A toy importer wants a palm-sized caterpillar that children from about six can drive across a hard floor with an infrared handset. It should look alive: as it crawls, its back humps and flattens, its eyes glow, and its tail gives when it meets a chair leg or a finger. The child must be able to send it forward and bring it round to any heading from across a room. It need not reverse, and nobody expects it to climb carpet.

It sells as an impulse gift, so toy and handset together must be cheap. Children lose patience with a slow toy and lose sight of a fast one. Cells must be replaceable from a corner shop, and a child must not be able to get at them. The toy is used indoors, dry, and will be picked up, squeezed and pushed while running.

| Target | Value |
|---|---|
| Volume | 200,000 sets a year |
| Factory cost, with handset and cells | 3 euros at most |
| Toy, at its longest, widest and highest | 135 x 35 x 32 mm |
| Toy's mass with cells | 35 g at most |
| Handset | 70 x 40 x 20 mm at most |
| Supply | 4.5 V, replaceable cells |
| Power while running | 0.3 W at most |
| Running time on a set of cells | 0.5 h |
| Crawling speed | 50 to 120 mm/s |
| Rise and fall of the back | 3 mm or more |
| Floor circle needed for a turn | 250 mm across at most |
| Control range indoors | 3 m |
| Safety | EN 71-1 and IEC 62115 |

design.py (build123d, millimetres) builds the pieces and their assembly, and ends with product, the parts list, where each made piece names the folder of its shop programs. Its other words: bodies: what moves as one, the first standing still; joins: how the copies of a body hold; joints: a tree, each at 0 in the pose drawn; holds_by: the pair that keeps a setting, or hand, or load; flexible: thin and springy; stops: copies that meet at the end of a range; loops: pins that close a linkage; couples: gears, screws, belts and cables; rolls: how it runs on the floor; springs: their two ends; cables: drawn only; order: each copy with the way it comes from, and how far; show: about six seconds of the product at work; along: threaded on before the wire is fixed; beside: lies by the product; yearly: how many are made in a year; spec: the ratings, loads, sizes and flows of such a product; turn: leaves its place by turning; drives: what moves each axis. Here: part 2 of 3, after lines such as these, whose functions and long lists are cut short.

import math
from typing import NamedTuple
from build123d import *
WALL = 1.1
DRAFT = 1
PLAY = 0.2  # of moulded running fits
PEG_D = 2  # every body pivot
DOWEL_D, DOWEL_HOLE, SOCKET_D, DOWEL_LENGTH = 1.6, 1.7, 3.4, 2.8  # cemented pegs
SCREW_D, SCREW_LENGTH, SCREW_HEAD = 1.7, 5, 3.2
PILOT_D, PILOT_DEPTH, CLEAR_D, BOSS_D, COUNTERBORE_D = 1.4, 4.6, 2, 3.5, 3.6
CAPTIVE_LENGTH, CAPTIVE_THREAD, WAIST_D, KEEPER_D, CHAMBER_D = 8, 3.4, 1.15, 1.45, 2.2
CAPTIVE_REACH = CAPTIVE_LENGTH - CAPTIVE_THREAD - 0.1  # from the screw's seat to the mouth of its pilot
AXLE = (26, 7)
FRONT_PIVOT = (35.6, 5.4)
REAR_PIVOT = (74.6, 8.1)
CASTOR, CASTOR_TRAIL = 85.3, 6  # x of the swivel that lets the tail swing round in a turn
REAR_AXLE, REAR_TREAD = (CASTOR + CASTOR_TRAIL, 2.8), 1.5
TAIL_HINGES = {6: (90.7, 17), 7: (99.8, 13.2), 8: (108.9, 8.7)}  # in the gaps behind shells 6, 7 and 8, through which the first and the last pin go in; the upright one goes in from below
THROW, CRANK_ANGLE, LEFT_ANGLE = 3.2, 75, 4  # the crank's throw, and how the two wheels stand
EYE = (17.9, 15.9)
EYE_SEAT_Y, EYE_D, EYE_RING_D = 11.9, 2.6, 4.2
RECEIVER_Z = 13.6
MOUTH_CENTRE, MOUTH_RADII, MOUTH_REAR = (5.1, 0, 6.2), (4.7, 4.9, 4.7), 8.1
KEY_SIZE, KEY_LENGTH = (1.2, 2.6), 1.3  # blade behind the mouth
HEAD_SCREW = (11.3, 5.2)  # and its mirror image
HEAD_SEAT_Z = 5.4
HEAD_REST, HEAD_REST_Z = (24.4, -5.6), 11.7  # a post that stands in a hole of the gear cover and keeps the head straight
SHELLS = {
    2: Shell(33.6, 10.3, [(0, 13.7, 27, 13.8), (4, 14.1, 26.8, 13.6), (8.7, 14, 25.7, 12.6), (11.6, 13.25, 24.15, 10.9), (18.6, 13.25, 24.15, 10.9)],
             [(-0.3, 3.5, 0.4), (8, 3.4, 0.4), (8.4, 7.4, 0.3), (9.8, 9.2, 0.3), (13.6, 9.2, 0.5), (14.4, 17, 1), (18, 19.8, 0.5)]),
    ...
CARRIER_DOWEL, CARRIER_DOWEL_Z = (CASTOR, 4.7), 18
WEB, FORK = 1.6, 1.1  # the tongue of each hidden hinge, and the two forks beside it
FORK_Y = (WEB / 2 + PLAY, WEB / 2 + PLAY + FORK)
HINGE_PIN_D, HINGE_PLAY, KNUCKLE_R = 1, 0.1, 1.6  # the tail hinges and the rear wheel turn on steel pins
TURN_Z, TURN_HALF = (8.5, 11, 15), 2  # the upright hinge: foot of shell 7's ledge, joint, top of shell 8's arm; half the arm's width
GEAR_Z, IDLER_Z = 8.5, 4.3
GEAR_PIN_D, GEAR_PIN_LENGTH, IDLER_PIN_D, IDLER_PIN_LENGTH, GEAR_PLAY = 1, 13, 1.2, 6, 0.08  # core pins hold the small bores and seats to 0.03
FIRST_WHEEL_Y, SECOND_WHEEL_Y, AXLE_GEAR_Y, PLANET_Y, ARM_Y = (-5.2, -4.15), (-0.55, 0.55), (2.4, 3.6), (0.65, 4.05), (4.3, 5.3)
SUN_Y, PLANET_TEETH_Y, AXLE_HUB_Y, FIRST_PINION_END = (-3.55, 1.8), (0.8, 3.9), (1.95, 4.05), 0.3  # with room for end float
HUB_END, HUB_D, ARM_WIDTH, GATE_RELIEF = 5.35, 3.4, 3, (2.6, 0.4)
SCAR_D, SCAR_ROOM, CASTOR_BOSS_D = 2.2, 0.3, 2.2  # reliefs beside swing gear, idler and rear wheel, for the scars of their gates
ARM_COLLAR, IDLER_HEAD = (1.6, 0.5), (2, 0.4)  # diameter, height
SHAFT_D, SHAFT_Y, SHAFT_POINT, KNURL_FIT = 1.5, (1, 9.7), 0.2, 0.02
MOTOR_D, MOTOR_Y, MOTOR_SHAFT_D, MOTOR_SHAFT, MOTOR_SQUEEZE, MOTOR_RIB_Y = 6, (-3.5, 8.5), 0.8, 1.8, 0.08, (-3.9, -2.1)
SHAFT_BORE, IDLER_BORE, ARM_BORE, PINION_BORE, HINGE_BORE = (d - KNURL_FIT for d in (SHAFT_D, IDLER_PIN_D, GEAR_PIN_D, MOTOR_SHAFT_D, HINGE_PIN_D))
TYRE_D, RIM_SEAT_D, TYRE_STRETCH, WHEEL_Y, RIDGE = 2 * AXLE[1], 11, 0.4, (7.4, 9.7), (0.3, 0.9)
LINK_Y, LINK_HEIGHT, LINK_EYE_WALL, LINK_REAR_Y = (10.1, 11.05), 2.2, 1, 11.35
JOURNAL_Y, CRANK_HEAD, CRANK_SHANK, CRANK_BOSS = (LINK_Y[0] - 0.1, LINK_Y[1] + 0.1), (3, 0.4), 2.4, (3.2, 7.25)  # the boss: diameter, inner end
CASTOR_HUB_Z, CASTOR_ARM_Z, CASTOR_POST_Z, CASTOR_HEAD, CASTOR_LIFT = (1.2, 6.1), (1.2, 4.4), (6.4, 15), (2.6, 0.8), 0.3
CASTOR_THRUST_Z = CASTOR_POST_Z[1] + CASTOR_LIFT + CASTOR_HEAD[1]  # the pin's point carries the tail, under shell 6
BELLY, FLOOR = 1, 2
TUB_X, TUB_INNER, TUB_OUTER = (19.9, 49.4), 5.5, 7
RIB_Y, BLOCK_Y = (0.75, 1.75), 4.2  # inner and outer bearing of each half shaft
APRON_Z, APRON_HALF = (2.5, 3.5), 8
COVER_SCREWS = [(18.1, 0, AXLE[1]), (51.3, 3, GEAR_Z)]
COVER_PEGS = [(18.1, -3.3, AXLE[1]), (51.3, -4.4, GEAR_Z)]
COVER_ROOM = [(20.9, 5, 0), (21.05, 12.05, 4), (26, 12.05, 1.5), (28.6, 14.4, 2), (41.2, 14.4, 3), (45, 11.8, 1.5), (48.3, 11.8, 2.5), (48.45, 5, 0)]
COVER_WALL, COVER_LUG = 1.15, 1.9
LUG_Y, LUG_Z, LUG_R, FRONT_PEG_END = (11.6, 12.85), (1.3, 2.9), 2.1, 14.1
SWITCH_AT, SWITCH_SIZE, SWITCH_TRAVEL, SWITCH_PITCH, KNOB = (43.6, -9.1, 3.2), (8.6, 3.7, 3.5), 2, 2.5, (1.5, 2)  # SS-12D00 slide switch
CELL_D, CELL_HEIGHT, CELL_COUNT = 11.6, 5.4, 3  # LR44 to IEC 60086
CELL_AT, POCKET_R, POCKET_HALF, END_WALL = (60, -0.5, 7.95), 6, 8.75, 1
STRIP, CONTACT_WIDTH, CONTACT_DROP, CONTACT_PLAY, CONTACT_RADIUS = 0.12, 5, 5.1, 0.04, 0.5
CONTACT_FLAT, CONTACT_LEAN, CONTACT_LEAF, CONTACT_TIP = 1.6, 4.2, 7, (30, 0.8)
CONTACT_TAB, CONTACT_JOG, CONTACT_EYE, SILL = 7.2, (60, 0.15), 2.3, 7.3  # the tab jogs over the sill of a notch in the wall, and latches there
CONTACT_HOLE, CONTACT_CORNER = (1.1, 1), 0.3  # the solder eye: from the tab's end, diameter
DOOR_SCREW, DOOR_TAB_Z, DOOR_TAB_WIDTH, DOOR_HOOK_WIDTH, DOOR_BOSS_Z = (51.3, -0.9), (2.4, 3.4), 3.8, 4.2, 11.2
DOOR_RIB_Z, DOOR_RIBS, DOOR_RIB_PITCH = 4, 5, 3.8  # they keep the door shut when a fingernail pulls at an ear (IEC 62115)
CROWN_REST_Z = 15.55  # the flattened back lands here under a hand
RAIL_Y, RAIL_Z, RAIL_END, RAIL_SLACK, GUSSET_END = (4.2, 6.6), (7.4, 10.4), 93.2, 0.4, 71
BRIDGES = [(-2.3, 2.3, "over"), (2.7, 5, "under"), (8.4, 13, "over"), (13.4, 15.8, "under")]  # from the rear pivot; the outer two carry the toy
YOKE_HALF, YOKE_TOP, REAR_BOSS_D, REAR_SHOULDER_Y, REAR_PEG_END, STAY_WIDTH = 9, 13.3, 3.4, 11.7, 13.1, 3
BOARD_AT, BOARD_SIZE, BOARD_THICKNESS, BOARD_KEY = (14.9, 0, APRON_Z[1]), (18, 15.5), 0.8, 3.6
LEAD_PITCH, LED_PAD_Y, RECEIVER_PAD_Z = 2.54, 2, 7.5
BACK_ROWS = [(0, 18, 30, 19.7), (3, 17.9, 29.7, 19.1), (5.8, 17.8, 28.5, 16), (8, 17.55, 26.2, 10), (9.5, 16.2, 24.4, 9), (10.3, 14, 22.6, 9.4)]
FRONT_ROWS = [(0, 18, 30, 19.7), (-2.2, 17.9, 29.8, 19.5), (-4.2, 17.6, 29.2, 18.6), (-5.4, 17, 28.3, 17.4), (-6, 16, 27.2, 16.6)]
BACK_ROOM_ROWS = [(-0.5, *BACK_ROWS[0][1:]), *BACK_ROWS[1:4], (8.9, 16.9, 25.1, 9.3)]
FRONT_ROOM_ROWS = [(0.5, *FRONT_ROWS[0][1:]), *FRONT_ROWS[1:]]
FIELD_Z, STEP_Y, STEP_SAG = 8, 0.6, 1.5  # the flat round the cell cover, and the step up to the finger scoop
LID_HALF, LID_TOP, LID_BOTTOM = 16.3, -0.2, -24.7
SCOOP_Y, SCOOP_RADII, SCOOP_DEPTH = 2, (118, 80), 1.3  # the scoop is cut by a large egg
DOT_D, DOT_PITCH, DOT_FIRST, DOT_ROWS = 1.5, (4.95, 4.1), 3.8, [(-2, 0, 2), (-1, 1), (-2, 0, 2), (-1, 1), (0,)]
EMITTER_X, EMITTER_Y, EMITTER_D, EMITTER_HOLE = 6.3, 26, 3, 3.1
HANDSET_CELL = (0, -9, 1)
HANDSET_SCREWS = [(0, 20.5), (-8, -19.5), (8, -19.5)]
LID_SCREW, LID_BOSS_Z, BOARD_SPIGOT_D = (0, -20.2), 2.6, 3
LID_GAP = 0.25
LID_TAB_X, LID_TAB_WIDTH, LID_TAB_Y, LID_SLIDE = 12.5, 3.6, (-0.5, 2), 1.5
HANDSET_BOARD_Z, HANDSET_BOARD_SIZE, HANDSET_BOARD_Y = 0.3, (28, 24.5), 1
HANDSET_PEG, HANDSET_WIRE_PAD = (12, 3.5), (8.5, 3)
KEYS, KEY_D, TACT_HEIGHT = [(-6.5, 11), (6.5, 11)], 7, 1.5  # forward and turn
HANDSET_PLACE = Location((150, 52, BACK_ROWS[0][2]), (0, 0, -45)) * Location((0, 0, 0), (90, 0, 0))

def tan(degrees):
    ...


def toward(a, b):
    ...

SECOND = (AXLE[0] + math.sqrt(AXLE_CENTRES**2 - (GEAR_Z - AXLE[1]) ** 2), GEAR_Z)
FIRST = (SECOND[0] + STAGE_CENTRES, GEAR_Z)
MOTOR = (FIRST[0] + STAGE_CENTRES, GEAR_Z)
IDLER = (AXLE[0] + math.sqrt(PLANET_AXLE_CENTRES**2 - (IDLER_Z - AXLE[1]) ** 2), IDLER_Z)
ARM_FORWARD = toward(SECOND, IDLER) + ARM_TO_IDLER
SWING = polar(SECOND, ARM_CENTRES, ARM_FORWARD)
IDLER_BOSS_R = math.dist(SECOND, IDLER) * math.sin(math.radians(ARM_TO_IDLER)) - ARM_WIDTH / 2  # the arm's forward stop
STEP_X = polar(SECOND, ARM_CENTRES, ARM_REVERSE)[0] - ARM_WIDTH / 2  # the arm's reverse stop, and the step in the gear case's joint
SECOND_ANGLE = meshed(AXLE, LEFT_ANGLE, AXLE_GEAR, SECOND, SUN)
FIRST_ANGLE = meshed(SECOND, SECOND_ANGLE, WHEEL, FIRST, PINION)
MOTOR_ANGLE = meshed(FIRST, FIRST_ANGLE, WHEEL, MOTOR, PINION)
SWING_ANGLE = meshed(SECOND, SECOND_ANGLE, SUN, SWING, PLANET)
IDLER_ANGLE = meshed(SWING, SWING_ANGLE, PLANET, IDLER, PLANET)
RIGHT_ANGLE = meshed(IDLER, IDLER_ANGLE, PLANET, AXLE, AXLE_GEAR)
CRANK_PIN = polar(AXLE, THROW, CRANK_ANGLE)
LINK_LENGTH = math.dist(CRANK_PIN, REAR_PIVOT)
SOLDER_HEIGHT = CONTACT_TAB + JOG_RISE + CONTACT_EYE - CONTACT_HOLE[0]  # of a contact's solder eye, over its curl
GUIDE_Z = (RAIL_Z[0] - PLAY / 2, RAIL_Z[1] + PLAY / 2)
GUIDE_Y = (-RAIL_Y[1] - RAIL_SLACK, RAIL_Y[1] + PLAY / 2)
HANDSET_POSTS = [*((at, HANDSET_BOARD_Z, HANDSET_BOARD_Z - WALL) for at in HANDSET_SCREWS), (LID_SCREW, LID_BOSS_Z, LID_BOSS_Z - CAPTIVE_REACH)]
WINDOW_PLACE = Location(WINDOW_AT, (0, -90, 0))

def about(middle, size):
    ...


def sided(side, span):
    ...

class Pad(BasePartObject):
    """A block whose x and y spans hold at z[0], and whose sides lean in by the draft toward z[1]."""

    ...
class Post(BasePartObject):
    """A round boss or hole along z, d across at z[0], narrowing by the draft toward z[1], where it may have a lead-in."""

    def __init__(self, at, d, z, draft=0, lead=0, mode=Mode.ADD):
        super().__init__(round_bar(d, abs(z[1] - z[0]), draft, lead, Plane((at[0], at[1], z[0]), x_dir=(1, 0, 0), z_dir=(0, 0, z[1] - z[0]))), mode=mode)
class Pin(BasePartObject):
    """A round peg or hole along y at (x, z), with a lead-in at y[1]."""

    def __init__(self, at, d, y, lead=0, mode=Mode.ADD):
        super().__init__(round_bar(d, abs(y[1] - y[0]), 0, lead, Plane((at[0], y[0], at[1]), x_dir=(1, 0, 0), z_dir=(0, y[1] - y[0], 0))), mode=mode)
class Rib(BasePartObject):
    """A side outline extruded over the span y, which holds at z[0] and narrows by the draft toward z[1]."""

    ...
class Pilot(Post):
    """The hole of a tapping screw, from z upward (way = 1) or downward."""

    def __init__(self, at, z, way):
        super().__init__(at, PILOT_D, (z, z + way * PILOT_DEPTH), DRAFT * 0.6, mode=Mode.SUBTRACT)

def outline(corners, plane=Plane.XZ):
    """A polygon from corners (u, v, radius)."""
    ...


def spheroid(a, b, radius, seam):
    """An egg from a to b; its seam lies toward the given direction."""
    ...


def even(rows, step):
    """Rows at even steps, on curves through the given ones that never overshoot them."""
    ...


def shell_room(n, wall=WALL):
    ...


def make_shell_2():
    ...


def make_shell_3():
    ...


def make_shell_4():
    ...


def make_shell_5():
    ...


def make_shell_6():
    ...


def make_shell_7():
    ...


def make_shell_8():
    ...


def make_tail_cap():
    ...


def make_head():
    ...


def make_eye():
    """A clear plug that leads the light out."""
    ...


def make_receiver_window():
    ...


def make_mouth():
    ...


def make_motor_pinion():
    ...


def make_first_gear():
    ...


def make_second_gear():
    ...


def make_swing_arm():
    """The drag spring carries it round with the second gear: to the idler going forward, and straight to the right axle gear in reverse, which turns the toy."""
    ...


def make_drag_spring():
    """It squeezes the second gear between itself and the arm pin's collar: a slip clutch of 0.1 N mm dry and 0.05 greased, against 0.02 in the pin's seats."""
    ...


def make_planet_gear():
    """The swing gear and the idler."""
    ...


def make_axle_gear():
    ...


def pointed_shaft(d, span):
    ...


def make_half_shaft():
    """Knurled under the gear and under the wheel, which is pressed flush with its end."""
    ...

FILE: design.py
def make_castor_pin():
    """Knurled where it stands in the fork. It swivels on the point of its head."""
    neck, brim = CASTOR_THRUST_Z - CASTOR_HEAD[1], CASTOR_THRUST_Z - CASTOR_HEAD[1] / 2
    with BuildPart() as pin:
        Post((0, 0), SHAFT_D, (neck, CASTOR_HUB_Z[0]), lead=SHAFT_POINT)
        Post((0, 0), CASTOR_HEAD[0], (neck, brim))
        Post((0, 0), CASTOR_HEAD[0], (brim, CASTOR_THRUST_Z), 68)
    return pin.part


def make_arm_pin():
    """Knurled in the swing arm, which it keeps square; it turns in its seats, and the second gear turns on it, against the collar."""
    with BuildPart() as pin:
        add(pointed_shaft(GEAR_PIN_D, about(0, GEAR_PIN_LENGTH - PLAY / 2)))
        Post((0, 0), ARM_COLLAR[0], (SUN_Y[0] - ARM_COLLAR[1], SUN_Y[0]))
    return pin.part


def make_idler_pin():
    """Knurled where it stands in the wall of the gear case, and pressed in up to its head."""
    neck = TUB_OUTER - IDLER_HEAD[1]
    with BuildPart() as pin:
        Post((0, 0), IDLER_PIN_D, (neck, TUB_OUTER - IDLER_PIN_LENGTH), lead=SHAFT_POINT)
        Post((0, 0), IDLER_HEAD[0], (neck, TUB_OUTER))
    return pin.part


def make_crank_pin():
    """Its knurled shank is pressed into the wheel up to the shoulder, and its head keeps the link on."""
    with BuildPart() as pin:
        Post((0, 0), SHAFT_D, (JOURNAL_Y[0], JOURNAL_Y[0] - CRANK_SHANK), lead=SHAFT_POINT)
        Post((0, 0), PEG_D, JOURNAL_Y)
        Post((0, 0), CRANK_HEAD[0], (JOURNAL_Y[1], JOURNAL_Y[1] + CRANK_HEAD[1]))
    return pin.part


def make_hinge_pin():
    """Knurled at the end that goes in last, and pressed flush with the forks."""
    return pointed_shaft(HINGE_PIN_D, about(0, 2 * FORK_Y[1]))


def make_tail_pin():
    """Knurled where it stands in the arm of shell 8; its head holds the arm on the ledge of shell 7. Its origin lies on the floor."""
    neck = TURN_Z[0] - HINGE_PLAY / 2
    with BuildPart() as pin:
        Post((0, 0), IDLER_PIN_D, (neck, TURN_Z[2] - 0.5), lead=SHAFT_POINT)
        Post((0, 0), IDLER_HEAD[0], (neck, neck - IDLER_HEAD[1]))
    return pin.part


def make_drive_wheel():
    inner, outer = WHEEL_Y
    with BuildPart() as wheel:
        Post((0, 0), RIM_SEAT_D, WHEEL_Y)
        Post((0, 0), RIM_SEAT_D + 2 * RIDGE[0], about((inner + outer) / 2, RIDGE[1]))
        Post((0, 0), RIM_SEAT_D - 2 * WALL, (inner, outer - WALL), 2 * DRAFT, mode=Mode.SUBTRACT)
        Post((0, 0), 3.6, (outer - WALL, TUB_OUTER + 0.15), 2 * DRAFT)
        Post((0, 0), SHAFT_BORE, (TUB_OUTER, outer), mode=Mode.SUBTRACT)
    return wheel.part


def make_crank_wheel():
    with BuildPart() as wheel:
        add(make_drive_wheel())
        Post((THROW, 0), CRANK_BOSS[0], (CRANK_BOSS[1], JOURNAL_Y[0]))  # the gear case backs it up while the pin is pressed in
        Post((THROW, 0), SHAFT_BORE, (CRANK_BOSS[1], JOURNAL_Y[0]), mode=Mode.SUBTRACT)
    return wheel.part


def make_tyre():
    with BuildPart() as tyre:
        Post((0, 0), TYRE_D, WHEEL_Y)
        fillet(tyre.edges().filter_by(GeomType.CIRCLE), 0.5)
        Post((0, 0), RIM_SEAT_D - TYRE_STRETCH, WHEEL_Y, mode=Mode.SUBTRACT)
        Post((0, 0), RIM_SEAT_D + 2 * RIDGE[0] - 0.08, about(sum(WHEEL_Y) / 2, RIDGE[1]), mode=Mode.SUBTRACT)
    return tyre.part


def make_link():
    eyes = ((0, PEG_D + PLAY), (LINK_LENGTH, REAR_BOSS_D + PLAY))
    with BuildPart() as link:
        with BuildSketch(Plane.XY.offset(LINK_Y[0])):
            Rectangle(LINK_LENGTH, LINK_HEIGHT, align=(Align.MIN, Align.CENTER))
            for x, bore in eyes:
                with Locations((x, 0)):
                    Circle(bore / 2 + LINK_EYE_WALL)
            fillet([v for v in vertices() if abs(abs(v.Y) - LINK_HEIGHT / 2) < 0.01], 2)
        extrude(amount=LINK_Y[1] - LINK_Y[0])
        Post((LINK_LENGTH, 0), eyes[1][1] + 1.6 * LINK_EYE_WALL, (LINK_Y[1], LINK_REAR_Y))
        for x, bore in eyes:
            Post((x, 0), bore, (LINK_Y[0], LINK_REAR_Y), mode=Mode.SUBTRACT)
    return link.part


def make_rear_wheel():
    with BuildPart() as wheel:
        Post((0, 0), 2 * REAR_AXLE[1], about(0, REAR_TREAD))
        fillet(wheel.edges().filter_by(GeomType.CIRCLE), 0.5)
        Post((0, 0), 2.4, about(0, REAR_TREAD + PLAY))
        Post((0, 0), HINGE_PIN_D + HINGE_PLAY, about(0, 2 * WEB), mode=Mode.SUBTRACT)
    return wheel.part


def make_castor_fork():
    """A trailing arm. Its origin lies on the floor under the swivel."""
    axle, crotch = (CASTOR_TRAIL, REAR_AXLE[1]), CASTOR_TRAIL - REAR_AXLE[1] - 0.5
    with BuildPart() as fork:
        with BuildSketch(Plane.XY.offset(CASTOR_ARM_Z[0])):
            Circle(FORK_Y[1])
            Rectangle(CASTOR_TRAIL, 2 * FORK_Y[1], align=(Align.MIN, Align.CENTER))
        extrude(amount=CASTOR_ARM_Z[1] - CASTOR_ARM_Z[0])
        Pin(axle, CASTOR_ARM_Z[1] - CASTOR_ARM_Z[0], about(0, 2 * FORK_Y[1]))
        Pad((crotch, 2 * CASTOR_TRAIL), about(0, 2 * (FORK_Y[0] + SCAR_ROOM)), (0, CASTOR_HUB_Z[1]), mode=Mode.SUBTRACT)
        for side in (-1, 1):
            Pin(axle, CASTOR_BOSS_D, sided(side, FORK_Y))  # the wheel's hub runs on these, and the scar of its gate round them
        Post((0, 0), HUB_D, (CASTOR_ARM_Z[1], CASTOR_HUB_Z[1]), lead=0.4)
        Post((0, 0), SHAFT_BORE, CASTOR_HUB_Z, mode=Mode.SUBTRACT)
        Pin(axle, HINGE_BORE, (-3, 3), mode=Mode.SUBTRACT)
    return fork.part


# ================================================================ chassis, gear cover, door and carrier
def shaft_seats():
    """The half-round recesses that chassis and gear cover share."""
    with BuildPart() as seats:
        Pin(AXLE, SHAFT_D + GEAR_PLAY, (-TUB_OUTER - 1, TUB_OUTER + 1))
        for at, play in ((SECOND, GEAR_PLAY), (FIRST, 0.02)):
            Pin(at, GEAR_PIN_D + play, about(0, GEAR_PIN_LENGTH + PLAY / 2))
        for at, side, face in ((AXLE, -1, BLOCK_Y), (AXLE, 1, BLOCK_Y), (FIRST, -1, TUB_INNER), (MOTOR, -1, TUB_INNER)):
            Pin(at, GATE_RELIEF[0], sided(side, (face - 0.3, face + GATE_RELIEF[1])))  # clears the scar of the gear's gate
        Pin(MOTOR, MOTOR_D - MOTOR_SQUEEZE, (MOTOR_Y[0], MOTOR_Y[1]))
        Pin(MOTOR, 4.2, (MOTOR_RIB_Y[0] - 0.6, MOTOR_Y[0]))
    return seats.part


def upright(at, radius, foot):
    """A drafted side outline with a round top."""
    x, z = at
    spread = (z - foot) * tan(DRAFT)
    with BuildSketch(Plane.XZ) as sketch:
        with BuildLine():
            ThreePointArc((x + radius, z), (x, z + radius), (x - radius, z))
            Polyline((x - radius, z), (x - radius - spread, foot), (x + radius + spread, foot), (x + radius, z))
        make_face()
    return sketch.sketch


def cell_box():
    with BuildPart() as box:
        Rib(upright(CELL_AT[::2], POCKET_R + WALL, BELLY), about(CELL_AT[1], 2 * (POCKET_HALF + END_WALL) + 0.06), (BELLY, 20), DRAFT * 0.6)
        fillet([edge for edge in box.edges() if edge.center().Z > BELLY + 1 and abs(edge.center().Y) > POCKET_HALF], 1.5)
        Pad(about(CELL_AT[0] + 1.3, 2), about(0, 2), (CELL_AT[2] + POCKET_R + 0.3, CROWN_REST_Z), DRAFT)
    return box.part


def contact_notches():
    """A notch at the top of each end wall of the cell box, in which the contact's solder eye stands free."""
    cell_x, cell_y, cell_z = CELL_AT
    with BuildPart() as notches:
        for side in (-1, 1):
            span = [cell_y + y for y in sided(side, (POCKET_HALF - 0.4, POCKET_HALF + 2))]
            Pad(about(cell_x, CONTACT_WIDTH + PLAY), span, (cell_z - CONTACT_DROP + SILL, 17), -3 * DRAFT)
    return notches.part


def rails():
    """The two rails on which the carrier slides, each on a gusset against the cell box."""
    box_rear = CELL_AT[0] + POCKET_R + WALL
    gusset = outline([(box_rear - 0.5, BELLY, 0), (box_rear + 0.2, BELLY, 0), (GUSSET_END, RAIL_Z[0], 0), (box_rear - 0.5, RAIL_Z[0], 0)])
    with BuildPart() as pair:
        for side in (-1, 1):
            Pad((box_rear - WALL - 0.4, RAIL_END), sided(side, RAIL_Y), RAIL_Z)
        chamfer(pair.edges().group_by(Axis.X)[-1], 0.4)
        for side in (-1, 1):
            Rib(gusset, sided(side, RAIL_Y), (RAIL_Z[0], 0), -DRAFT * 0.6)
    return pair.part


def make_chassis():
    cell_x, cell_y, cell_z = CELL_AT
    box_rear, curl_z = cell_x + POCKET_R + WALL, cell_z - CONTACT_DROP
    switch_x, switch_y = about(SWITCH_AT[0], SWITCH_SIZE[0] + PLAY), about(SWITCH_AT[1], SWITCH_SIZE[1] + PLAY)
    with BuildPart() as chassis:
        # Gear case
        Pad(TUB_X, about(0, 2 * TUB_OUTER), (GEAR_Z, BELLY), -DRAFT)
        Pad((TUB_X[0] + 1, TUB_X[1] - 1), about(0, 2 * TUB_INNER), (GEAR_Z, FLOOR), DRAFT, mode=Mode.SUBTRACT)
        Pad((TUB_X[0] - 1, STEP_X + 0.05), about(0, 20), (AXLE[1], GEAR_Z), mode=Mode.SUBTRACT)
        for side in (-1, 1):
            Pad((TUB_X[0] + 0.5, AXLE[0] + 2), sided(side, RIB_Y), (AXLE[1], FLOOR), -DRAFT)
            Pad((TUB_X[0] + 0.5, STEP_X), sided(side, (BLOCK_Y, TUB_INNER + 0.5)), (AXLE[1], FLOOR), -DRAFT)
        Pad((FIRST[0] - 0.9, FIRST[0] + 1.6), (FIRST_PINION_END + 0.15, RIB_Y[1]), (GEAR_Z, FLOOR), -DRAFT * 0.6)
        Pin(IDLER, 2 * IDLER_BOSS_R, (ARM_Y[0], TUB_INNER + 0.5))
        Pad((STEP_X - 0.5, IDLER[0] + IDLER_BOSS_R + 0.05), (ARM_Y[0], TUB_INNER + 0.5), (IDLER_Z, FLOOR))
        Pin(IDLER, SCAR_D, (ARM_Y[0], ARM_Y[0] + SCAR_ROOM), mode=Mode.SUBTRACT)  # clears the scar of the idler's gate, and is open above
        Pad(about(IDLER[0], SCAR_D), about(ARM_Y[0], 2 * SCAR_ROOM), (IDLER_Z, AXLE[1]), -DRAFT, mode=Mode.SUBTRACT)
        Pad((MOTOR[0] - 4.1, TUB_X[1] - 0.5), MOTOR_RIB_Y, (GEAR_Z, FLOOR), -DRAFT)
        Pad(about(MOTOR[0], 3), (TUB_OUTER - 0.5, MOTOR_Y[1] + 0.95), (GEAR_Z - MOTOR_D / 2 - 1, GEAR_Z - MOTOR_D / 2 - 0.05))
        Pad(about(MOTOR[0], 3), (MOTOR_Y[1] + 0.05, MOTOR_Y[1] + 0.95), (GEAR_Z - MOTOR_D / 2 - 0.05, GEAR_Z - 1.5))
        # Apron under the face, with the seats of mouth, board and head, and two stub legs
        with BuildSketch(Plane.XY.offset(APRON_Z[0])):
            with Locations((MOUTH_REAR + 0.05, 0)):
                RectangleRounded(AXLE[0] - TYRE_D / 2 - MOUTH_REAR, 2 * APRON_HALF, 1.5, align=(Align.MIN, Align.CENTER))
            with Locations((TUB_X[0] + 0.7, 0)):
                Rectangle(3.5, 2 * TUB_OUTER - 1, align=(Align.MAX, Align.CENTER))  # passes between the tyres
        extrude(amount=APRON_Z[1] - APRON_Z[0])
        Pad((MOUTH_REAR, MOUTH_REAR + WALL + 0.1), about(0, 10), (APRON_Z[0], MOUTH_CENTRE[2] + 2.6), DRAFT / 2)
        Pad((MOUTH_REAR - 1, MOUTH_REAR + 2), about(0, KEY_SIZE[0] + 0.1), (MOUTH_CENTRE[2] - KEY_SIZE[1] / 2 - 0.05, 12), -DRAFT, mode=Mode.SUBTRACT)
        Pad(about(BOARD_AT[0] + BOARD_THICKNESS / 2, 3), about(0, 14), (APRON_Z[1], APRON_Z[1] + 1.5))
        Pad(about(BOARD_AT[0] + BOARD_THICKNESS / 2, BOARD_THICKNESS + PLAY), about(0, 16), (APRON_Z[1], APRON_Z[1] + 2), mode=Mode.SUBTRACT)
        Pad(about(BOARD_AT[0] + BOARD_THICKNESS / 2, 2), about(BOARD_KEY, 1.2), (APRON_Z[1], APRON_Z[1] + 1))
        for side in (-1, 1):
            at = (HEAD_SCREW[0], side * HEAD_SCREW[1])
            Post(at, COUNTERBORE_D + 1.8, (APRON_Z[1], HEAD_SEAT_Z), DRAFT)
            Post(at, COUNTERBORE_D, (APRON_Z[0], HEAD_SEAT_Z - WALL), mode=Mode.SUBTRACT)
            Post(at, CLEAR_D, (APRON_Z[0], HEAD_SEAT_Z), mode=Mode.SUBTRACT)
            with Locations((MOUTH_REAR + 1.2, side * (APRON_HALF - 1.15), APRON_Z[0])):
                Sphere(0.9)
        # Bosses of the gear cover and the door
        Pad((COVER_SCREWS[0][0] - BOSS_D / 2, TUB_X[0] + 0.5), (COVER_PEGS[0][1] - 1.2, BOSS_D / 2), (AXLE[1], APRON_Z[1]), -DRAFT)
        Pad((TUB_X[1] - 0.5, cell_x - POCKET_R), about(-0.7, 11.4), (BELLY, DOOR_TAB_Z[1] + 1), DRAFT)
        for x, y, z in (COVER_SCREWS[1], COVER_PEGS[1]):
            Pad((TUB_X[1] - 0.5, cell_x - POCKET_R - 0.5), about(y, BOSS_D), (z, DOOR_TAB_Z[1]), -DRAFT)
        Pad((DOOR_SCREW[0] - 1.55, cell_x - POCKET_R + 1), about(DOOR_SCREW[1], BOSS_D), (DOOR_BOSS_Z, GEAR_Z), -DRAFT)
        Pad((TUB_X[1] - 0.5, cell_x - POCKET_R - 0.5), (COVER_PEGS[1][1], COVER_SCREWS[1][1]), (DOOR_TAB_Z[1], GEAR_Z))
        for x, y, z in COVER_PEGS:
            Post((x, y), DOWEL_D - 0.2, (z, z + 1.5), lead=0.3)
        Post(COVER_PEGS[1], CLEAR_D, (BELLY, GEAR_Z - WALL), DRAFT, mode=Mode.SUBTRACT)  # cores out the block
        for x, y, z in COVER_SCREWS:
            Pilot((x, y), z, -1)
        # Lugs and pegs of the front pivot
        for side in (-1, 1):
            Pad((FRONT_PIVOT[0] - LUG_R + 0.1, switch_x[0] - 0.5), sided(side, (TUB_OUTER - 0.5, LUG_Y[0] + 0.3)), LUG_Z)
            Pad(about(FRONT_PIVOT[0], WALL), sided(side, (TUB_OUTER - 0.5, LINK_Y[0] - 0.4)), (LUG_Z[1], 6.2), DRAFT)
            Rib(upright(FRONT_PIVOT, LUG_R, LUG_Z[0]), sided(side, LUG_Y), (LUG_Z[0], 10), DRAFT * 0.6)
            Pin(FRONT_PIVOT, PEG_D, sided(side, (LUG_Y[1] - 0.3, FRONT_PEG_END)), lead=0.3)
        # Pocket of the switch
        Pad((switch_x[0] - 1, switch_x[1] + 1), (switch_y[0] - 1, -TUB_OUTER + 0.5), (SWITCH_AT[2] - WALL, SWITCH_AT[2] + 1.8), DRAFT)
        Pad(switch_x, switch_y, (SWITCH_AT[2], SWITCH_AT[2] + 2), -DRAFT, mode=Mode.SUBTRACT)
        Pad(about(SWITCH_AT[0], SWITCH_TRAVEL + KNOB[0] + 0.4), about(SWITCH_AT[1], KNOB[0] + 0.4), (BELLY, SWITCH_AT[2]), mode=Mode.SUBTRACT)
        # Cell box, open below, with the seats of contacts and door, and the rails behind it
        add([cell_box(), rails()])
        Pad((box_rear - 0.5, box_rear + 1.3), about(0, DOOR_HOOK_WIDTH + 2.4), (BELLY, FLOOR))
        Rib(upright(CELL_AT[::2], POCKET_R, 0), about(cell_y, 2 * POCKET_HALF + 0.04), (0, 20), DRAFT * 0.6, mode=Mode.SUBTRACT)
        Pad(about(cell_x, CONTACT_WIDTH + PLAY), about(cell_y, 24), (0, curl_z), mode=Mode.SUBTRACT)
        add(contact_notches(), mode=Mode.SUBTRACT)
        Pad((cell_x, box_rear + 0.2), about(0, DOOR_HOOK_WIDTH + 1.5 * PLAY), (0, FLOOR + 1.2), mode=Mode.SUBTRACT)
        Pad((DOOR_SCREW[0] - 1.9, cell_x), about(DOOR_SCREW[1], DOOR_TAB_WIDTH + PLAY), (0, DOOR_TAB_Z[1]), mode=Mode.SUBTRACT)
        Post(DOOR_SCREW, CHAMBER_D, (DOOR_TAB_Z[1], DOOR_TAB_Z[0] + CAPTIVE_REACH), DRAFT * 0.6, mode=Mode.SUBTRACT)
        Pilot(DOOR_SCREW, DOOR_TAB_Z[0] + CAPTIVE_REACH, 1)
        add(shaft_seats(), mode=Mode.SUBTRACT)
        Pin(IDLER, IDLER_BORE, (ARM_Y[0] - 0.1, TUB_OUTER + 1), mode=Mode.SUBTRACT)
        Pin(IDLER, IDLER_HEAD[0] + PLAY, (TUB_OUTER - IDLER_HEAD[1], TUB_OUTER + 1), mode=Mode.SUBTRACT)
    return chassis.part


def cover_outline(grow):
    with BuildSketch(Plane.XZ) as sketch:
        add(outline(COVER_ROOM, Plane.XY))
        if grow:
            offset(amount=grow)
    return sketch.sketch


def make_gear_cover():
    roof = max(z for _, z, _ in COVER_ROOM)
    with BuildPart() as cover:
        Rib(cover_outline(COVER_WALL), about(0, 2 * TUB_OUTER), (AXLE[1], 20))
        with BuildPart(mode=Mode.SUBTRACT):
            Rib(cover_outline(0), about(0, 2 * TUB_INNER + 0.1), (AXLE[1] - 1, 20))
            for side in (-1, 1):
                Pad((TUB_X[0], AXLE[0] + 2), sided(side, RIB_Y), (AXLE[1], 20), -DRAFT, mode=Mode.SUBTRACT)
                Pad((TUB_X[0], STEP_X - 0.08), sided(side, (BLOCK_Y, TUB_OUTER)), (AXLE[1], 20), -DRAFT, mode=Mode.SUBTRACT)
            Pad((MOTOR[0] - 4.1, TUB_X[1]), MOTOR_RIB_Y, (GEAR_Z, 20), -DRAFT, mode=Mode.SUBTRACT)
        Pad((STEP_X - 0.08, TUB_X[1] + 1), about(0, 20), (0, GEAR_Z), mode=Mode.SUBTRACT)
        # Screw lugs
        for (x, y, z), (_, peg_y, _), span in zip(COVER_SCREWS, COVER_PEGS, [(COVER_SCREWS[0][0] - COVER_LUG, TUB_X[0] + 0.7), (TUB_X[1] - 0.7, COVER_SCREWS[1][0] + 1.6)]):
            Pad(span, (peg_y - 1.7, y + COVER_LUG), (z, z + WALL))
            Post((x, y), CLEAR_D, (z, z + WALL), mode=Mode.SUBTRACT)
            Post((x, peg_y), DOWEL_D - 0.1, (z, z + WALL), mode=Mode.SUBTRACT)
        Pad((DOOR_SCREW[0] - 1.7, CELL_AT[0]), about(DOOR_SCREW[1], BOSS_D + 2 * PLAY), (GEAR_Z, GEAR_Z + WALL), mode=Mode.SUBTRACT)
        Post(HEAD_REST, DOWEL_HOLE, (HEAD_REST_Z, roof), mode=Mode.SUBTRACT)
        # Two fingers hold the switch down, and four studs guide the leads
        for side in (-1, 1):
            x = about(SWITCH_AT[0] + side * (SWITCH_SIZE[0] / 2 - 0.6), WALL)
            Pad(x, (SWITCH_AT[1] - 1, -TUB_OUTER + 0.5), (GEAR_Z, GEAR_Z + 2))
            Pad(x, about(SWITCH_AT[1], 2), (GEAR_Z, SWITCH_AT[2] + SWITCH_SIZE[2]))
            for y in (1.7, 5.9):
                Post((FIRST[0] - 4, side * y), 1.2, (roof + 0.5, roof + COVER_WALL + 1.6), DRAFT)
        add(shaft_seats(), mode=Mode.SUBTRACT)
    return cover.part


def make_cell_door():
    """Its origin lies under the middle of the cells."""
    screw = (DOOR_SCREW[0] - CELL_AT[0], DOOR_SCREW[1] - CELL_AT[1])
    front, rear = -POCKET_R, POCKET_R - 0.2
    beams = (front + WALL / 2, rear - WALL / 2)
    with BuildPart() as door:
        # A beam on each side of the cells, tied by ribs that cradle them
        for x in beams:
            Pad(about(x, WALL), about(0, 2 * POCKET_HALF - PLAY), (FLOOR, DOOR_RIB_Z), 2 * DRAFT)
        for k in range(DOOR_RIBS):
            Pad(beams, about((k - DOOR_RIBS // 2) * DOOR_RIB_PITCH, WALL), (FLOOR, DOOR_RIB_Z), 2 * DRAFT)
        Pin((0, CELL_AT[2]), 2 * POCKET_R, about(0, 2 * POCKET_HALF), mode=Mode.SUBTRACT)
        # The plate with its ears, the screw's tab and the hook
        Pad((front, rear), about(0, 2 * POCKET_HALF - PLAY), (BELLY, FLOOR))
        Pad(about(0, CONTACT_WIDTH - PLAY), about(0, 2 * (POCKET_HALF + END_WALL)), (BELLY, FLOOR))
        Pad((front, front + WALL), about(screw[1], DOOR_TAB_WIDTH), (FLOOR, DOOR_TAB_Z[1]))
        Pad((screw[0] - 1.7, front), about(screw[1], DOOR_TAB_WIDTH), DOOR_TAB_Z)
        Post(screw, KEEPER_D, DOOR_TAB_Z, mode=Mode.SUBTRACT)
        Pad((rear - 1, rear), about(-CELL_AT[1], DOOR_HOOK_WIDTH), (FLOOR, FLOOR + 1.05))
        Pad((rear, POCKET_R + WALL + 1.1), about(-CELL_AT[1], DOOR_HOOK_WIDTH), (FLOOR + 0.05, FLOOR + 1.05))
    return door.part


def make_carrier():
    """Its origin lies on the floor under the rear pivot."""
    (low, high), (left, right), (_, waist) = GUIDE_Z, GUIDE_Y, REAR_PIVOT
    pivot, swivel, inner = (0, waist), (CASTOR - REAR_PIVOT[0], 0), RAIL_Y[0] - PLAY / 2
    with BuildPart() as carrier:
        # Two stays reach out to the flanks of shell 6
        Pad(about(swivel[0], STAY_WIDTH), about(0, 30), (high, high + WALL))
        add(Location((SHELLS[6].front - REAR_PIVOT[0], 0, 0)) * shell_room(6, WALL + 0.05), mode=Mode.INTERSECT)
        # The first bridge is a yoke with the bosses and pegs of the rear pivot; the link turns on the right boss
        for end in (low - WALL, YOKE_TOP):
            Pad(BRIDGES[0][:2], about(0, 2 * YOKE_HALF), (waist, end), DRAFT)
        Pad(about(0, 6), (left - 0.05, right + 0.05), (0, high), mode=Mode.SUBTRACT)
        for side in (-1, 1):
            Pin(pivot, REAR_BOSS_D, sided(side, (YOKE_HALF - 0.5, REAR_SHOULDER_Y)), lead=0.2)
            Pin(pivot, PEG_D, sided(side, (REAR_SHOULDER_Y, REAR_PEG_END)), lead=0.3)
        Pin(pivot, REAR_BOSS_D + 1, (YOKE_HALF - 0.5, JOURNAL_Y[0]))
        # The guide
        for cheek in ((left - WALL, left), (inner - WALL, inner), (right, right + WALL)):
            for end in (low - WALL, high + WALL):
                Pad((BRIDGES[0][0] + 0.2, BRIDGES[-1][1] + 0.1), cheek, (waist, end), DRAFT * 0.6)
        for start, end, where in BRIDGES[1:]:
            Pad((start, end), (left - WALL / 2, right + WALL / 2), (low - WALL, low) if where == "under" else (high, high + WALL))
        # The post in which the castor swivels, between the sockets of shell 6
        for end in CASTOR_POST_Z:
            Post(swivel, HUB_D + 0.2, (high, end), DRAFT)
        Post(swivel, SHAFT_D + HINGE_PLAY, CASTOR_POST_Z, mode=Mode.SUBTRACT)
        for side in (-1, 1):
            at = (swivel[0], side * CARRIER_DOWEL[1])
            Post(at, SOCKET_D, (CARRIER_DOWEL_Z, high + WALL), -DRAFT)
            Post(at, DOWEL_HOLE, (CARRIER_DOWEL_Z, CARRIER_DOWEL_Z - DOWEL_LENGTH - 0.2), mode=Mode.SUBTRACT)
    return carrier.part


def make_cell_contact():
    """It slips over the end wall of a cell box: the solder tab runs up the outside at -y and latches in a notch, the leaf leans toward the cells."""
    radius, bend = (END_WALL + CONTACT_PLAY + STRIP) / 2, CONTACT_RADIUS + STRIP / 2
    tab = (CONTACT_TAB, (-CONTACT_JOG[0], CONTACT_JOG[1]), (CONTACT_JOG[0], CONTACT_EYE))
    leaf = (CONTACT_FLAT, (-CONTACT_LEAN, CONTACT_LEAF), CONTACT_TIP)
    with BuildPart() as contact:
        with BuildSketch(Plane.YZ):
            with BuildLine() as path:
                ThreePointArc((-radius, 0), (0, -radius), (radius, 0))
                for y, (leg, *folds) in ((-radius, tab), (radius, leaf)):
                    end = Line((y, 0), (y, leg))
                    for turn, length in folds:
                        arc = JernArc(end @ 1, end % 1, bend, turn)
                        end = Line(arc @ 1, arc @ 1 + (arc % 1) * length)
            trace(path.line, STRIP)
        extrude(amount=CONTACT_WIDTH / 2, both=True)
        fillet(contact.edges().filter_by(lambda edge: abs(edge.length - STRIP) < 0.001).sort_by(Axis.Z)[-4:], CONTACT_CORNER)
        Pin((0, SOLDER_HEIGHT), CONTACT_HOLE[1], (-2, radius - STRIP), mode=Mode.SUBTRACT)
    return contact.part


def body_board_outline():
    half, height = BOARD_SIZE[0] / 2, BOARD_SIZE[1]
    left, right = about(-BOARD_KEY, 1.4)
    notch = [(left, 0, 0), (left, 1.2, 0.5), (right, 1.2, 0.5), (right, 0, 0)]
    return [(-half, 0, 0), *notch, (half, 0, 0), (half, height - 4.5, 0), (half - 3.5, height, 0), (3.5 - half, height, 0), (-half, height - 4.5, 0)]


def make_body_board():
    with BuildPart() as board:
        extrude(outline(body_board_outline(), Plane.XY), BOARD_THICKNESS)
    return board.part


# ================================================================ handset
def pillow(rows, inset=0.0):
    """A loft through outlines with straight sides and arched ends."""
    rows, way, wires = even(rows, 1.5), math.copysign(1, rows[-1][0]), []
    for k, (z, half, length, straight) in enumerate(rows):
        z -= way * inset * (k / (len(rows) - 1)) ** 3
        half, length, straight = half - inset, length - inset, straight - inset / 2
        a, b, c, d = (Vector(x, y, z) for x, y in ((half, -straight), (half, straight), (-half, straight), (-half, -straight)))
        wires.append(Wire([Edge.make_line(a, b), Edge.make_three_point_arc(b, (0, length, z), c), Edge.make_line(c, d), Edge.make_three_point_arc(d, (0, -length, z), a)]))
    return Solid.make_loft(wires)


def sagging(y, half):
    """Three points of a line across the handset that hangs to y in the middle."""
    rise = STEP_SAG * (half / LID_HALF) ** 2
    return (half, y + rise), (0, y), (-half, y + rise)


def lid_outline(z, grow=0.0):
    half = LID_HALF + grow
    centre = LID_BOTTOM + LID_HALF
    top = sagging(LID_TOP + grow, half)
    with BuildSketch(Plane.XY.offset(z)) as sketch:
        with BuildLine():
            ThreePointArc(*top)
            Line(top[2], (-half, centre))
            ThreePointArc((-half, centre), (0, centre - half), (half, centre))
            Line((half, centre), top[0])
        make_face()
        fillet(sketch.vertices().group_by(Axis.Y)[-1], 1.2 + grow)
    return sketch.sketch


def field_cutter(z, back=0.0):
    """What lies above the flat round the cell cover, with the ramp up to the finger scoop."""
    wires = []
    for height, y in ((z, STEP_Y + back), (z + 4, STEP_Y + back + 4.5)):
        a, b, c = (Vector(u, v, height) for u, v in sagging(y, 22))
        wires.append(Wire([Edge.make_three_point_arc(a, b, c), *Wire.make_polygon([c, (-22, -35, height), (22, -35, height), a], close=False).edges()]))
    return Solid.make_loft(wires, ruled=True)


def scoop_z(x, y):
    """The height of the finger scoop's floor."""
    return BACK_ROWS[-1][0] - SCOOP_DEPTH + SCOOP_RADII[1] * (1 - math.sqrt(1 - (x / SCOOP_RADII[1]) ** 2 - ((y - SCOOP_Y) / SCOOP_RADII[0]) ** 2))

def make_handset_back():
    cell_x, cell_y, cell_z = HANDSET_CELL
    seat, floor = FIELD_Z - WALL, FRONT_ROWS[-1][0] + WALL
    box_x, box_y, curl_z = 2 * (POCKET_HALF + END_WALL), 2 * (POCKET_R + WALL), cell_z + CONTACT_DROP
    with BuildPart() as back:
        add(pillow(BACK_ROWS))
        add(field_cutter(FIELD_Z), mode=Mode.SUBTRACT)
        axis_z = BACK_ROWS[-1][0] - SCOOP_DEPTH + SCOOP_RADII[1]
        add(spheroid((0, SCOOP_Y - SCOOP_RADII[0], axis_z), (0, SCOOP_Y + SCOOP_RADII[0], axis_z), SCOOP_RADII[1], (0, 0, 1)), mode=Mode.SUBTRACT)
        dots = [(k * DOT_PITCH[0], DOT_FIRST + row * DOT_PITCH[1]) for row, columns in enumerate(DOT_ROWS) for k in columns]
        with Locations(*[(x, y, scoop_z(x, y) - 0.25) for x, y in dots]):
            Sphere(DOT_D / 2 + 0.05)
        # The room inside, less the cell box, bosses and posts
        with BuildPart(mode=Mode.SUBTRACT):
            add(pillow(BACK_ROOM_ROWS, WALL))
            add(field_cutter(seat - WALL, 0.8), mode=Mode.SUBTRACT)
        Pad(about(cell_x, box_x + 0.04), about(cell_y, box_y), (seat - 0.5, floor + 0.1), DRAFT * 0.6)
        Post(HANDSET_SCREWS[0], BOARD_SPIGOT_D + 1, (HANDSET_BOARD_Z + BOARD_THICKNESS, FIELD_Z + 0.4), -DRAFT)
        Post(HANDSET_SCREWS[0], BOARD_SPIGOT_D, (HANDSET_BOARD_Z + 0.1, HANDSET_BOARD_Z + BOARD_THICKNESS))
        for at in HANDSET_SCREWS[1:]:
            Post(at, BOSS_D, (HANDSET_BOARD_Z, seat - 0.5), -DRAFT)
            Pilot(at, HANDSET_BOARD_Z, 1)
        Post(HANDSET_SCREWS[0], PILOT_D, (HANDSET_BOARD_Z, FIELD_Z - 0.5), DRAFT * 0.6, mode=Mode.SUBTRACT)
        for side in (-1, 1):
            Post((side * HANDSET_PEG[0], HANDSET_PEG[1] + 3), 2, (HANDSET_BOARD_Z + BOARD_THICKNESS + 0.05, FIELD_Z + 0.4), -DRAFT)
        extrude(lid_outline(seat, LID_GAP), 3, mode=Mode.SUBTRACT)
        Pad(about(cell_x, 2 * POCKET_HALF + 0.02), about(cell_y, 2 * POCKET_R), (seat, floor), DRAFT * 0.6, mode=Mode.SUBTRACT)
        Pad(about(cell_x, box_x + 0.1), about(cell_y, CONTACT_WIDTH + PLAY), (curl_z, seat), mode=Mode.SUBTRACT)
        Pad(about(cell_x, box_x + 0.1), about(cell_y, CONTACT_WIDTH + PLAY), (curl_z - SILL, floor), mode=Mode.SUBTRACT)
        for side in (-1, 1):
            Pad(sided(side, (box_x / 2 + 0.02, box_x / 2 + 1.3)), about(cell_y, CONTACT_WIDTH + PLAY), (seat - 2, seat), mode=Mode.SUBTRACT)
            Pad(about(side * LID_TAB_X, LID_TAB_WIDTH + 2 * PLAY), (LID_TAB_Y[0] - LID_SLIDE - 0.4, LID_TOP + 4), (seat - 2, seat + 0.15), mode=Mode.SUBTRACT)
            Pin((side * EMITTER_X, 0), EMITTER_HOLE, (EMITTER_Y + 1, 32), mode=Mode.SUBTRACT)
        with BuildSketch(Plane.XY.offset(seat)):
            with Locations((LID_SCREW[0], LID_SCREW[1] - LID_SLIDE / 2 - 0.1)):
                SlotCenterToCenter(LID_SLIDE + 0.2, BOSS_D + 0.8, rotation=90)
        extrude(amount=-2, mode=Mode.SUBTRACT)
    return back.part


def make_handset_front():
    """The side with the keys."""
    outside = FRONT_ROWS[-1][0]
    floor = outside + WALL
    with BuildPart() as front:
        add(pillow(FRONT_ROWS))
        add(pillow(FRONT_ROOM_ROWS, WALL), mode=Mode.SUBTRACT)
        for at, top, seat in HANDSET_POSTS:
            Post(at, COUNTERBORE_D + 2.4, (floor - 0.3, top), DRAFT)
            Post(at, COUNTERBORE_D + 0.6, (outside, seat), DRAFT, mode=Mode.SUBTRACT)
            Post(at, KEEPER_D if at == LID_SCREW else CLEAR_D, (outside, top), mode=Mode.SUBTRACT)
        Post(LID_SCREW, CHAMBER_D, (LID_BOSS_Z, LID_BOSS_Z - CAPTIVE_REACH + 1), DRAFT * 0.6, mode=Mode.SUBTRACT)
        for side in (-1, 1):
            at = (side * HANDSET_PEG[0], HANDSET_PEG[1])
            Post(at, 2.8, (floor - 0.3, HANDSET_BOARD_Z), DRAFT)
            Post(at, DOWEL_D, (HANDSET_BOARD_Z, HANDSET_BOARD_Z + 1.3), lead=0.3)
            Pin((side * EMITTER_X, 0), EMITTER_HOLE, (EMITTER_Y + 1, 32), mode=Mode.SUBTRACT)
            for y in (-12, 12):
                inner = FRONT_ROWS[0][1] - WALL - 0.12
                Pad(sided(side, (inner - 1, inner + 0.4)), about(y, 1.1), (floor + 0.5, 0), 0.6)
                Pad(sided(side, (inner - 0.95, inner)), about(y, 1), (0, 1.3))
        for at in KEYS:
            Post(at, KEY_D + 0.4, (outside, floor), mode=Mode.SUBTRACT)
    return front.part


def make_handset_lid():
    seat = FIELD_Z - WALL
    with BuildPart() as lid:
        extrude(lid_outline(seat), WALL + 0.15)
        fillet(lid.faces().sort_by(Axis.Z)[-1].edges(), 0.4)
        # Two tabs under the step, and a boss for the screw that keeps the button cells from a child
        for side in (-1, 1):
            Pad(about(side * LID_TAB_X, LID_TAB_WIDTH), LID_TAB_Y, (seat - 1, seat))
        Post(LID_SCREW, BOSS_D, (LID_BOSS_Z, seat), -DRAFT)
        Pilot(LID_SCREW, LID_BOSS_Z, 1)
    return lid.part


def make_keypad():
    """Two rubber keys over the board's switches, on a mat that the board holds down."""
    floor = FRONT_ROWS[-1][0] + WALL
    with BuildPart() as keypad:
        with BuildSketch(Plane.XY.offset(floor)):
            with Locations((0, KEYS[0][1])):
                RectangleRounded(27, 10.4, 1.5)
        extrude(amount=0.7)
        for at in KEYS:
            Post(at, KEY_D, (floor, floor - WALL - 1.2), 2 * DRAFT, lead=0.5)
            Post(at, 2.6, (floor + 0.7, HANDSET_BOARD_Z - TACT_HEIGHT - 0.15), 2 * DRAFT)
        for x in (-12.2, 0, 12.2):
            Pad(about(x, 1.6), about(KEYS[0][1], 7), (floor + 0.7, HANDSET_BOARD_Z), DRAFT)
    return keypad.part


def handset_board_outline():
    half, top = HANDSET_BOARD_SIZE[0] / 2, HANDSET_BOARD_Y + HANDSET_BOARD_SIZE[1]
    return [(-half, HANDSET_BOARD_Y, 0), (half, HANDSET_BOARD_Y, 0), (half, top - 4.5, 0), (half - 4.5, top, 0), (4.5 - half, top, 0), (-half, top - 4.5, 0)]


HANDSET_BOARD_HOLES = [(HANDSET_SCREWS[0], BOARD_SPIGOT_D + PLAY), *(((side * HANDSET_PEG[0], HANDSET_PEG[1]), DOWEL_D + PLAY) for side in (-1, 1))]


def make_handset_board():
    with BuildPart() as board:
        extrude(outline(handset_board_outline(), Plane.XY), BOARD_THICKNESS)
        for at, d in HANDSET_BOARD_HOLES:
            Post(at, d, (0, BOARD_THICKNESS), mode=Mode.SUBTRACT)
    return board.part


# ================================================================ bought parts
def screw_head():
    with BuildPart() as head:
        Post((0, 0), SCREW_HEAD, (0, 1.4))
        fillet(head.edges().sort_by(Axis.Z)[-1], 0.6)
        for size in ((1.8, 0.4), (0.4, 1.8)):
            Pad(about(0, size[0]), about(0, size[1]), (1.4, 0.6), mode=Mode.SUBTRACT)
    return head.part


def make_screw():
    with BuildPart() as screw:
        add(screw_head())
        Post((0, 0), SCREW_D, (0, -SCREW_LENGTH), lead=0.6)
    return screw.part


def make_captive_screw():
    with BuildPart() as screw:
        add(screw_head())
        Post((0, 0), WAIST_D, (0, CAPTIVE_THREAD - CAPTIVE_LENGTH))
        Post((0, 0), SCREW_D, (CAPTIVE_THREAD - CAPTIVE_LENGTH, -CAPTIVE_LENGTH), lead=0.3)
    return screw.part


def make_gear_pin():
    return pointed_shaft(GEAR_PIN_D, (0, GEAR_PIN_LENGTH))


def make_cell():
    with BuildPart() as cell:
        Post((0, 0), CELL_D, (0, CELL_HEIGHT - 0.4))
        fillet(cell.edges().filter_by(GeomType.CIRCLE), 0.5)
        Post((0, 0), 8.8, (CELL_HEIGHT - 0.4, CELL_HEIGHT))
    return cell.part


def make_motor():
    length = MOTOR_Y[1] - MOTOR_Y[0]
    with BuildPart() as motor:
        Post((0, 0), MOTOR_D, (0, -length))
        Post((0, 0), MOTOR_SHAFT_D + 0.04, (0, 1 - length), mode=Mode.SUBTRACT)
        for side in (-1, 1):
            Pad(about(side * 1.2, 0.8), about(1, 0.8), (-length, -length - 0.5))
    return motor.part


def make_motor_shaft():
    with BuildPart() as shaft:
        Post((0, 0), MOTOR_SHAFT_D, (MOTOR_Y[0] - MOTOR_Y[1] + 1.05, MOTOR_SHAFT), lead=0.1)
    return shaft.part


def make_switch():
    length, width, height = SWITCH_SIZE
    with BuildPart() as switch:
        Pad(about(0, length), about(0, width), (0, height))
        Pad(about(0, 4 + SWITCH_TRAVEL), about(0, 2.6), (0.4, 2), mode=Mode.SUBTRACT)
        Pad(about(0, KNOB[0] + SWITCH_TRAVEL), about(0, KNOB[0] + 0.1), (0, 0.4), mode=Mode.SUBTRACT)
        for x in (-SWITCH_PITCH, 0, SWITCH_PITCH):
            Pad(about(x, 0.6), about(0, 0.3), (height, height + 2.5))
    return switch.part


def make_switch_knob():
    with BuildPart() as knob:
        Pad(about(0, 4), about(0, 2.5), (0.45, 1.95))
        Pad(about(0, KNOB[0]), about(0, KNOB[0]), (0.45, -KNOB[1]))
    return knob.part


def lamp():
    with BuildPart() as led:
        Post((0, 0), EMITTER_D, (0, 5.2))
        fillet(led.edges().sort_by(Axis.Z)[-1], 1.45)
        Post((0, 0), 3.8, (0, 1))
    return led.part


def make_emitter():
    with BuildPart() as led:
        add(lamp())
        for side in (-1, 1):
            Pad(about(side * LEAD_PITCH / 2, 0.5), about(0, 0.5), (0, -4))
    return led.part


def make_eye_light():
    """A 3 mm LED whose leads are bent toward -x, down to the board; the one at -y is the cathode."""
    stand = EYE[0] - BOARD_AT[0] - BOARD_THICKNESS
    with BuildPart() as led:
        add(lamp())
        for side in (-1, 1):
            Pad(about(0, 0.5), about(side * LEAD_PITCH / 2, 0.5), (0, -1.55))
            Pad((-stand, 0), about(side * LEAD_PITCH / 2, 0.5), (-1.05, -1.55))
    return led.part


def make_receiver():
    """A Minicast receiver that lies 0.6 off the board at z = 0, lens up, with its lens over the origin."""
    drop = RECEIVER_Z - RECEIVER_PAD_Z
    with BuildPart() as receiver:
        Pad(about(0, 5), (-4.65, 2.3), (0.6, 3.4))
        with Locations((0, 0, 3.4)):
            Sphere(2)
        for x in (-LEAD_PITCH, 0, LEAD_PITCH):
            Pad(about(x, 0.5), (0.4 - drop, -4.6), (1.5, 1.9))
            Pad(about(x, 0.5), about(0.6 - drop, 0.4), (0, 1.5))
            Pad(about(x, 0.5), about(-drop, 1.6), (0, 0.4))
    return receiver.part


# ================================================================ assembly
def across(at, y=0, angle=0, way=1):
    """On a cross axis at (x, z), with the piece's z toward +y (way = 1) or -y, turned anticlockwise as seen from the left."""
    return Location((at[0], y, at[1]), (-90 * way, 0, -way * angle))


def facing(origin, z_dir, x_dir):
    return Location(Plane(origin, x_dir=x_dir, z_dir=z_dir))


def point(at, y=0):
    return [at[0], y, at[1]]


def curl(side):
    return CELL_AT[0], CELL_AT[1] + side * CLIP_Y, CELL_AT[2] - CONTACT_DROP


def handset_curl(side):
    return side * CLIP_Y, HANDSET_CELL[1], HANDSET_CELL[2] + CONTACT_DROP


STACK = CELL_COUNT * CELL_HEIGHT
CLIP_Y = POCKET_HALF + END_WALL / 2

if __name__ == "__main__":
    screw, cell, contact, tyre, axle_gear, shaft = make_screw(), make_cell(), make_cell_contact(), make_tyre(), make_axle_gear(), make_half_shaft()
    planet, eye, light, emitter = make_planet_gear(), make_eye(), make_eye_light(), make_emitter()
    hinge_pin, captive_screw = make_hinge_pin(), make_captive_screw()
    up, down = (0, 0, 1), (0, 0, -1)
    assembly = Compound(children=[
        Location() * make_chassis(),  # Chassis-1
        Location() * make_gear_cover(),  # Gear cover-1
        Location() * make_head(),  # Head-1
        Location(MOUTH_CENTRE) * make_mouth(),  # Mouth-1
        WINDOW_PLACE * make_receiver_window(),  # Receiver window-1
        *[across(EYE, side * EYE_SEAT_Y, way=side) * eye for side in (-1, 1)],  # Eye
        Location((SHELLS[2].front, 0, 0)) * make_shell_2(),  # Shell 2-1
        Location((SHELLS[3].front, 0, 0)) * make_shell_3(),  # Shell 3-1
        Location((SHELLS[4].front, 0, 0)) * make_shell_4(),  # Shell 4-1
        Location((SHELLS[5].front, 0, 0)) * make_shell_5(),  # Shell 5-1
        Location((SHELLS[6].front, 0, 0)) * make_shell_6(),  # Shell 6-1
        Location((SHELLS[7].front, 0, 0)) * make_shell_7(),  # Shell 7-1
        Location((SHELLS[8].front, 0, 0)) * make_shell_8(),  # Shell 8-1
        Location((SHELLS[9].front, 0, 0)) * make_tail_cap(),  # Tail cap-1
        across(MOTOR, MOTOR_Y[0], way=-1) * make_motor(),  # Motor-1
        across(MOTOR, MOTOR_Y[0], way=-1) * make_motor_shaft(),  # Motor rotor-1
        across(MOTOR, MOTOR_Y[0], MOTOR_ANGLE, -1) * make_motor_pinion(),  # Motor pinion-1
        across(FIRST, 0, FIRST_ANGLE) * make_first_gear(),  # First gear-1
        across(SECOND, 0, SECOND_ANGLE) * make_second_gear(),  # Second gear-1
        across(FIRST, -GEAR_PIN_LENGTH / 2) * make_gear_pin(),  # Gear pin-1
        across(SECOND) * make_arm_pin(),  # Arm pin-1
        across(SECOND, 0, ARM_FORWARD) * make_swing_arm(),  # Swing arm-1
        across(SECOND, SUN_Y[1]) * make_drag_spring(),  # Drag spring-1
        across(SWING, 0, SWING_ANGLE) * planet,  # Swing gear-1
        across(IDLER, 0, IDLER_ANGLE) * planet,  # Idler-1
        across(IDLER) * make_idler_pin(),  # Idler pin-1
        *[across(AXLE, 0, angle, side) * axle_gear for side, angle in ((-1, LEFT_ANGLE), (1, RIGHT_ANGLE))],  # Axle gear
        *[across(AXLE, way=side) * shaft for side in (-1, 1)],  # Half shaft
        across(AXLE, way=-1) * make_drive_wheel(),  # Drive wheel-1
        across(AXLE, 0, CRANK_ANGLE) * make_crank_wheel(),  # Crank wheel-1
        *[across(AXLE, way=side) * tyre for side in (-1, 1)],  # Tyre
        across(CRANK_PIN) * make_crank_pin(),  # Crank pin-1
        across(CRANK_PIN, 0, toward(CRANK_PIN, REAR_PIVOT)) * make_link(),  # Link-1
        Location((REAR_PIVOT[0], 0, 0)) * make_carrier(),  # Carrier-1
        Location((CASTOR, 0, 0)) * make_castor_fork(),  # Castor fork-1
        Location((CASTOR, 0, 0)) * make_castor_pin(),  # Castor pin-1
        across(REAR_AXLE) * make_rear_wheel(),  # Rear wheel-1
        *[across(at) * hinge_pin for at in (TAIL_HINGES[6], TAIL_HINGES[8], REAR_AXLE)],  # Hinge pin
        Location((TAIL_HINGES[7][0], 0, 0)) * make_tail_pin(),  # Tail pin-1
        Location((CELL_AT[0], CELL_AT[1], 0)) * make_cell_door(),  # Cell door-1
        *[across(CELL_AT[::2], CELL_AT[1] - STACK / 2 + k * CELL_HEIGHT) * cell for k in range(CELL_COUNT)],  # Cell
        *[Location(curl(side), (0, 0, 90 + side * 90)) * contact for side in (-1, 1)],  # Cell contact
        Location(SWITCH_AT) * make_switch(),  # Power switch-1
        Location(Vector(SWITCH_AT) - Vector(SWITCH_TRAVEL / 2, 0, 0)) * make_switch_knob(),  # Switch knob-1
        facing(Vector(BOARD_AT) + Vector(BOARD_THICKNESS, 0, 0), (-1, 0, 0), (0, -1, 0)) * make_body_board(),  # Body board-1
        facing((BOARD_AT[0], 0, RECEIVER_Z), (-1, 0, 0), (0, -1, 0)) * make_receiver(),  # Infrared receiver-1
        *[across(EYE, side * (LED_PAD_Y + 1.3), way=side) * light for side in (-1, 1)],  # Eye LED
        *[Location((x, y, z + WALL)) * screw for x, y, z in COVER_SCREWS],  # Screw
        *[facing((HEAD_SCREW[0], side * HEAD_SCREW[1], HEAD_SEAT_Z - WALL), down, (1, 0, 0)) * screw for side in (-1, 1)],  # Screw
        facing((*DOOR_SCREW, DOOR_TAB_Z[0]), down, (1, 0, 0)) * captive_screw,  # Captive screw-1
        HANDSET_PLACE * make_handset_back(),  # Handset back-1
        HANDSET_PLACE * make_handset_front(),  # Handset front-1
        HANDSET_PLACE * make_handset_lid(),  # Handset cell cover-1
        HANDSET_PLACE * make_keypad(),  # Keypad-1
        HANDSET_PLACE * facing((0, 0, HANDSET_BOARD_Z + BOARD_THICKNESS), down, (-1, 0, 0)) * make_handset_board(),  # Handset board-1
        *[HANDSET_PLACE * facing((side * EMITTER_X, EMITTER_Y, 0.05), (0, 1, 0), (1, 0, 0)) * emitter for side in (-1, 1)],  # Infrared LED
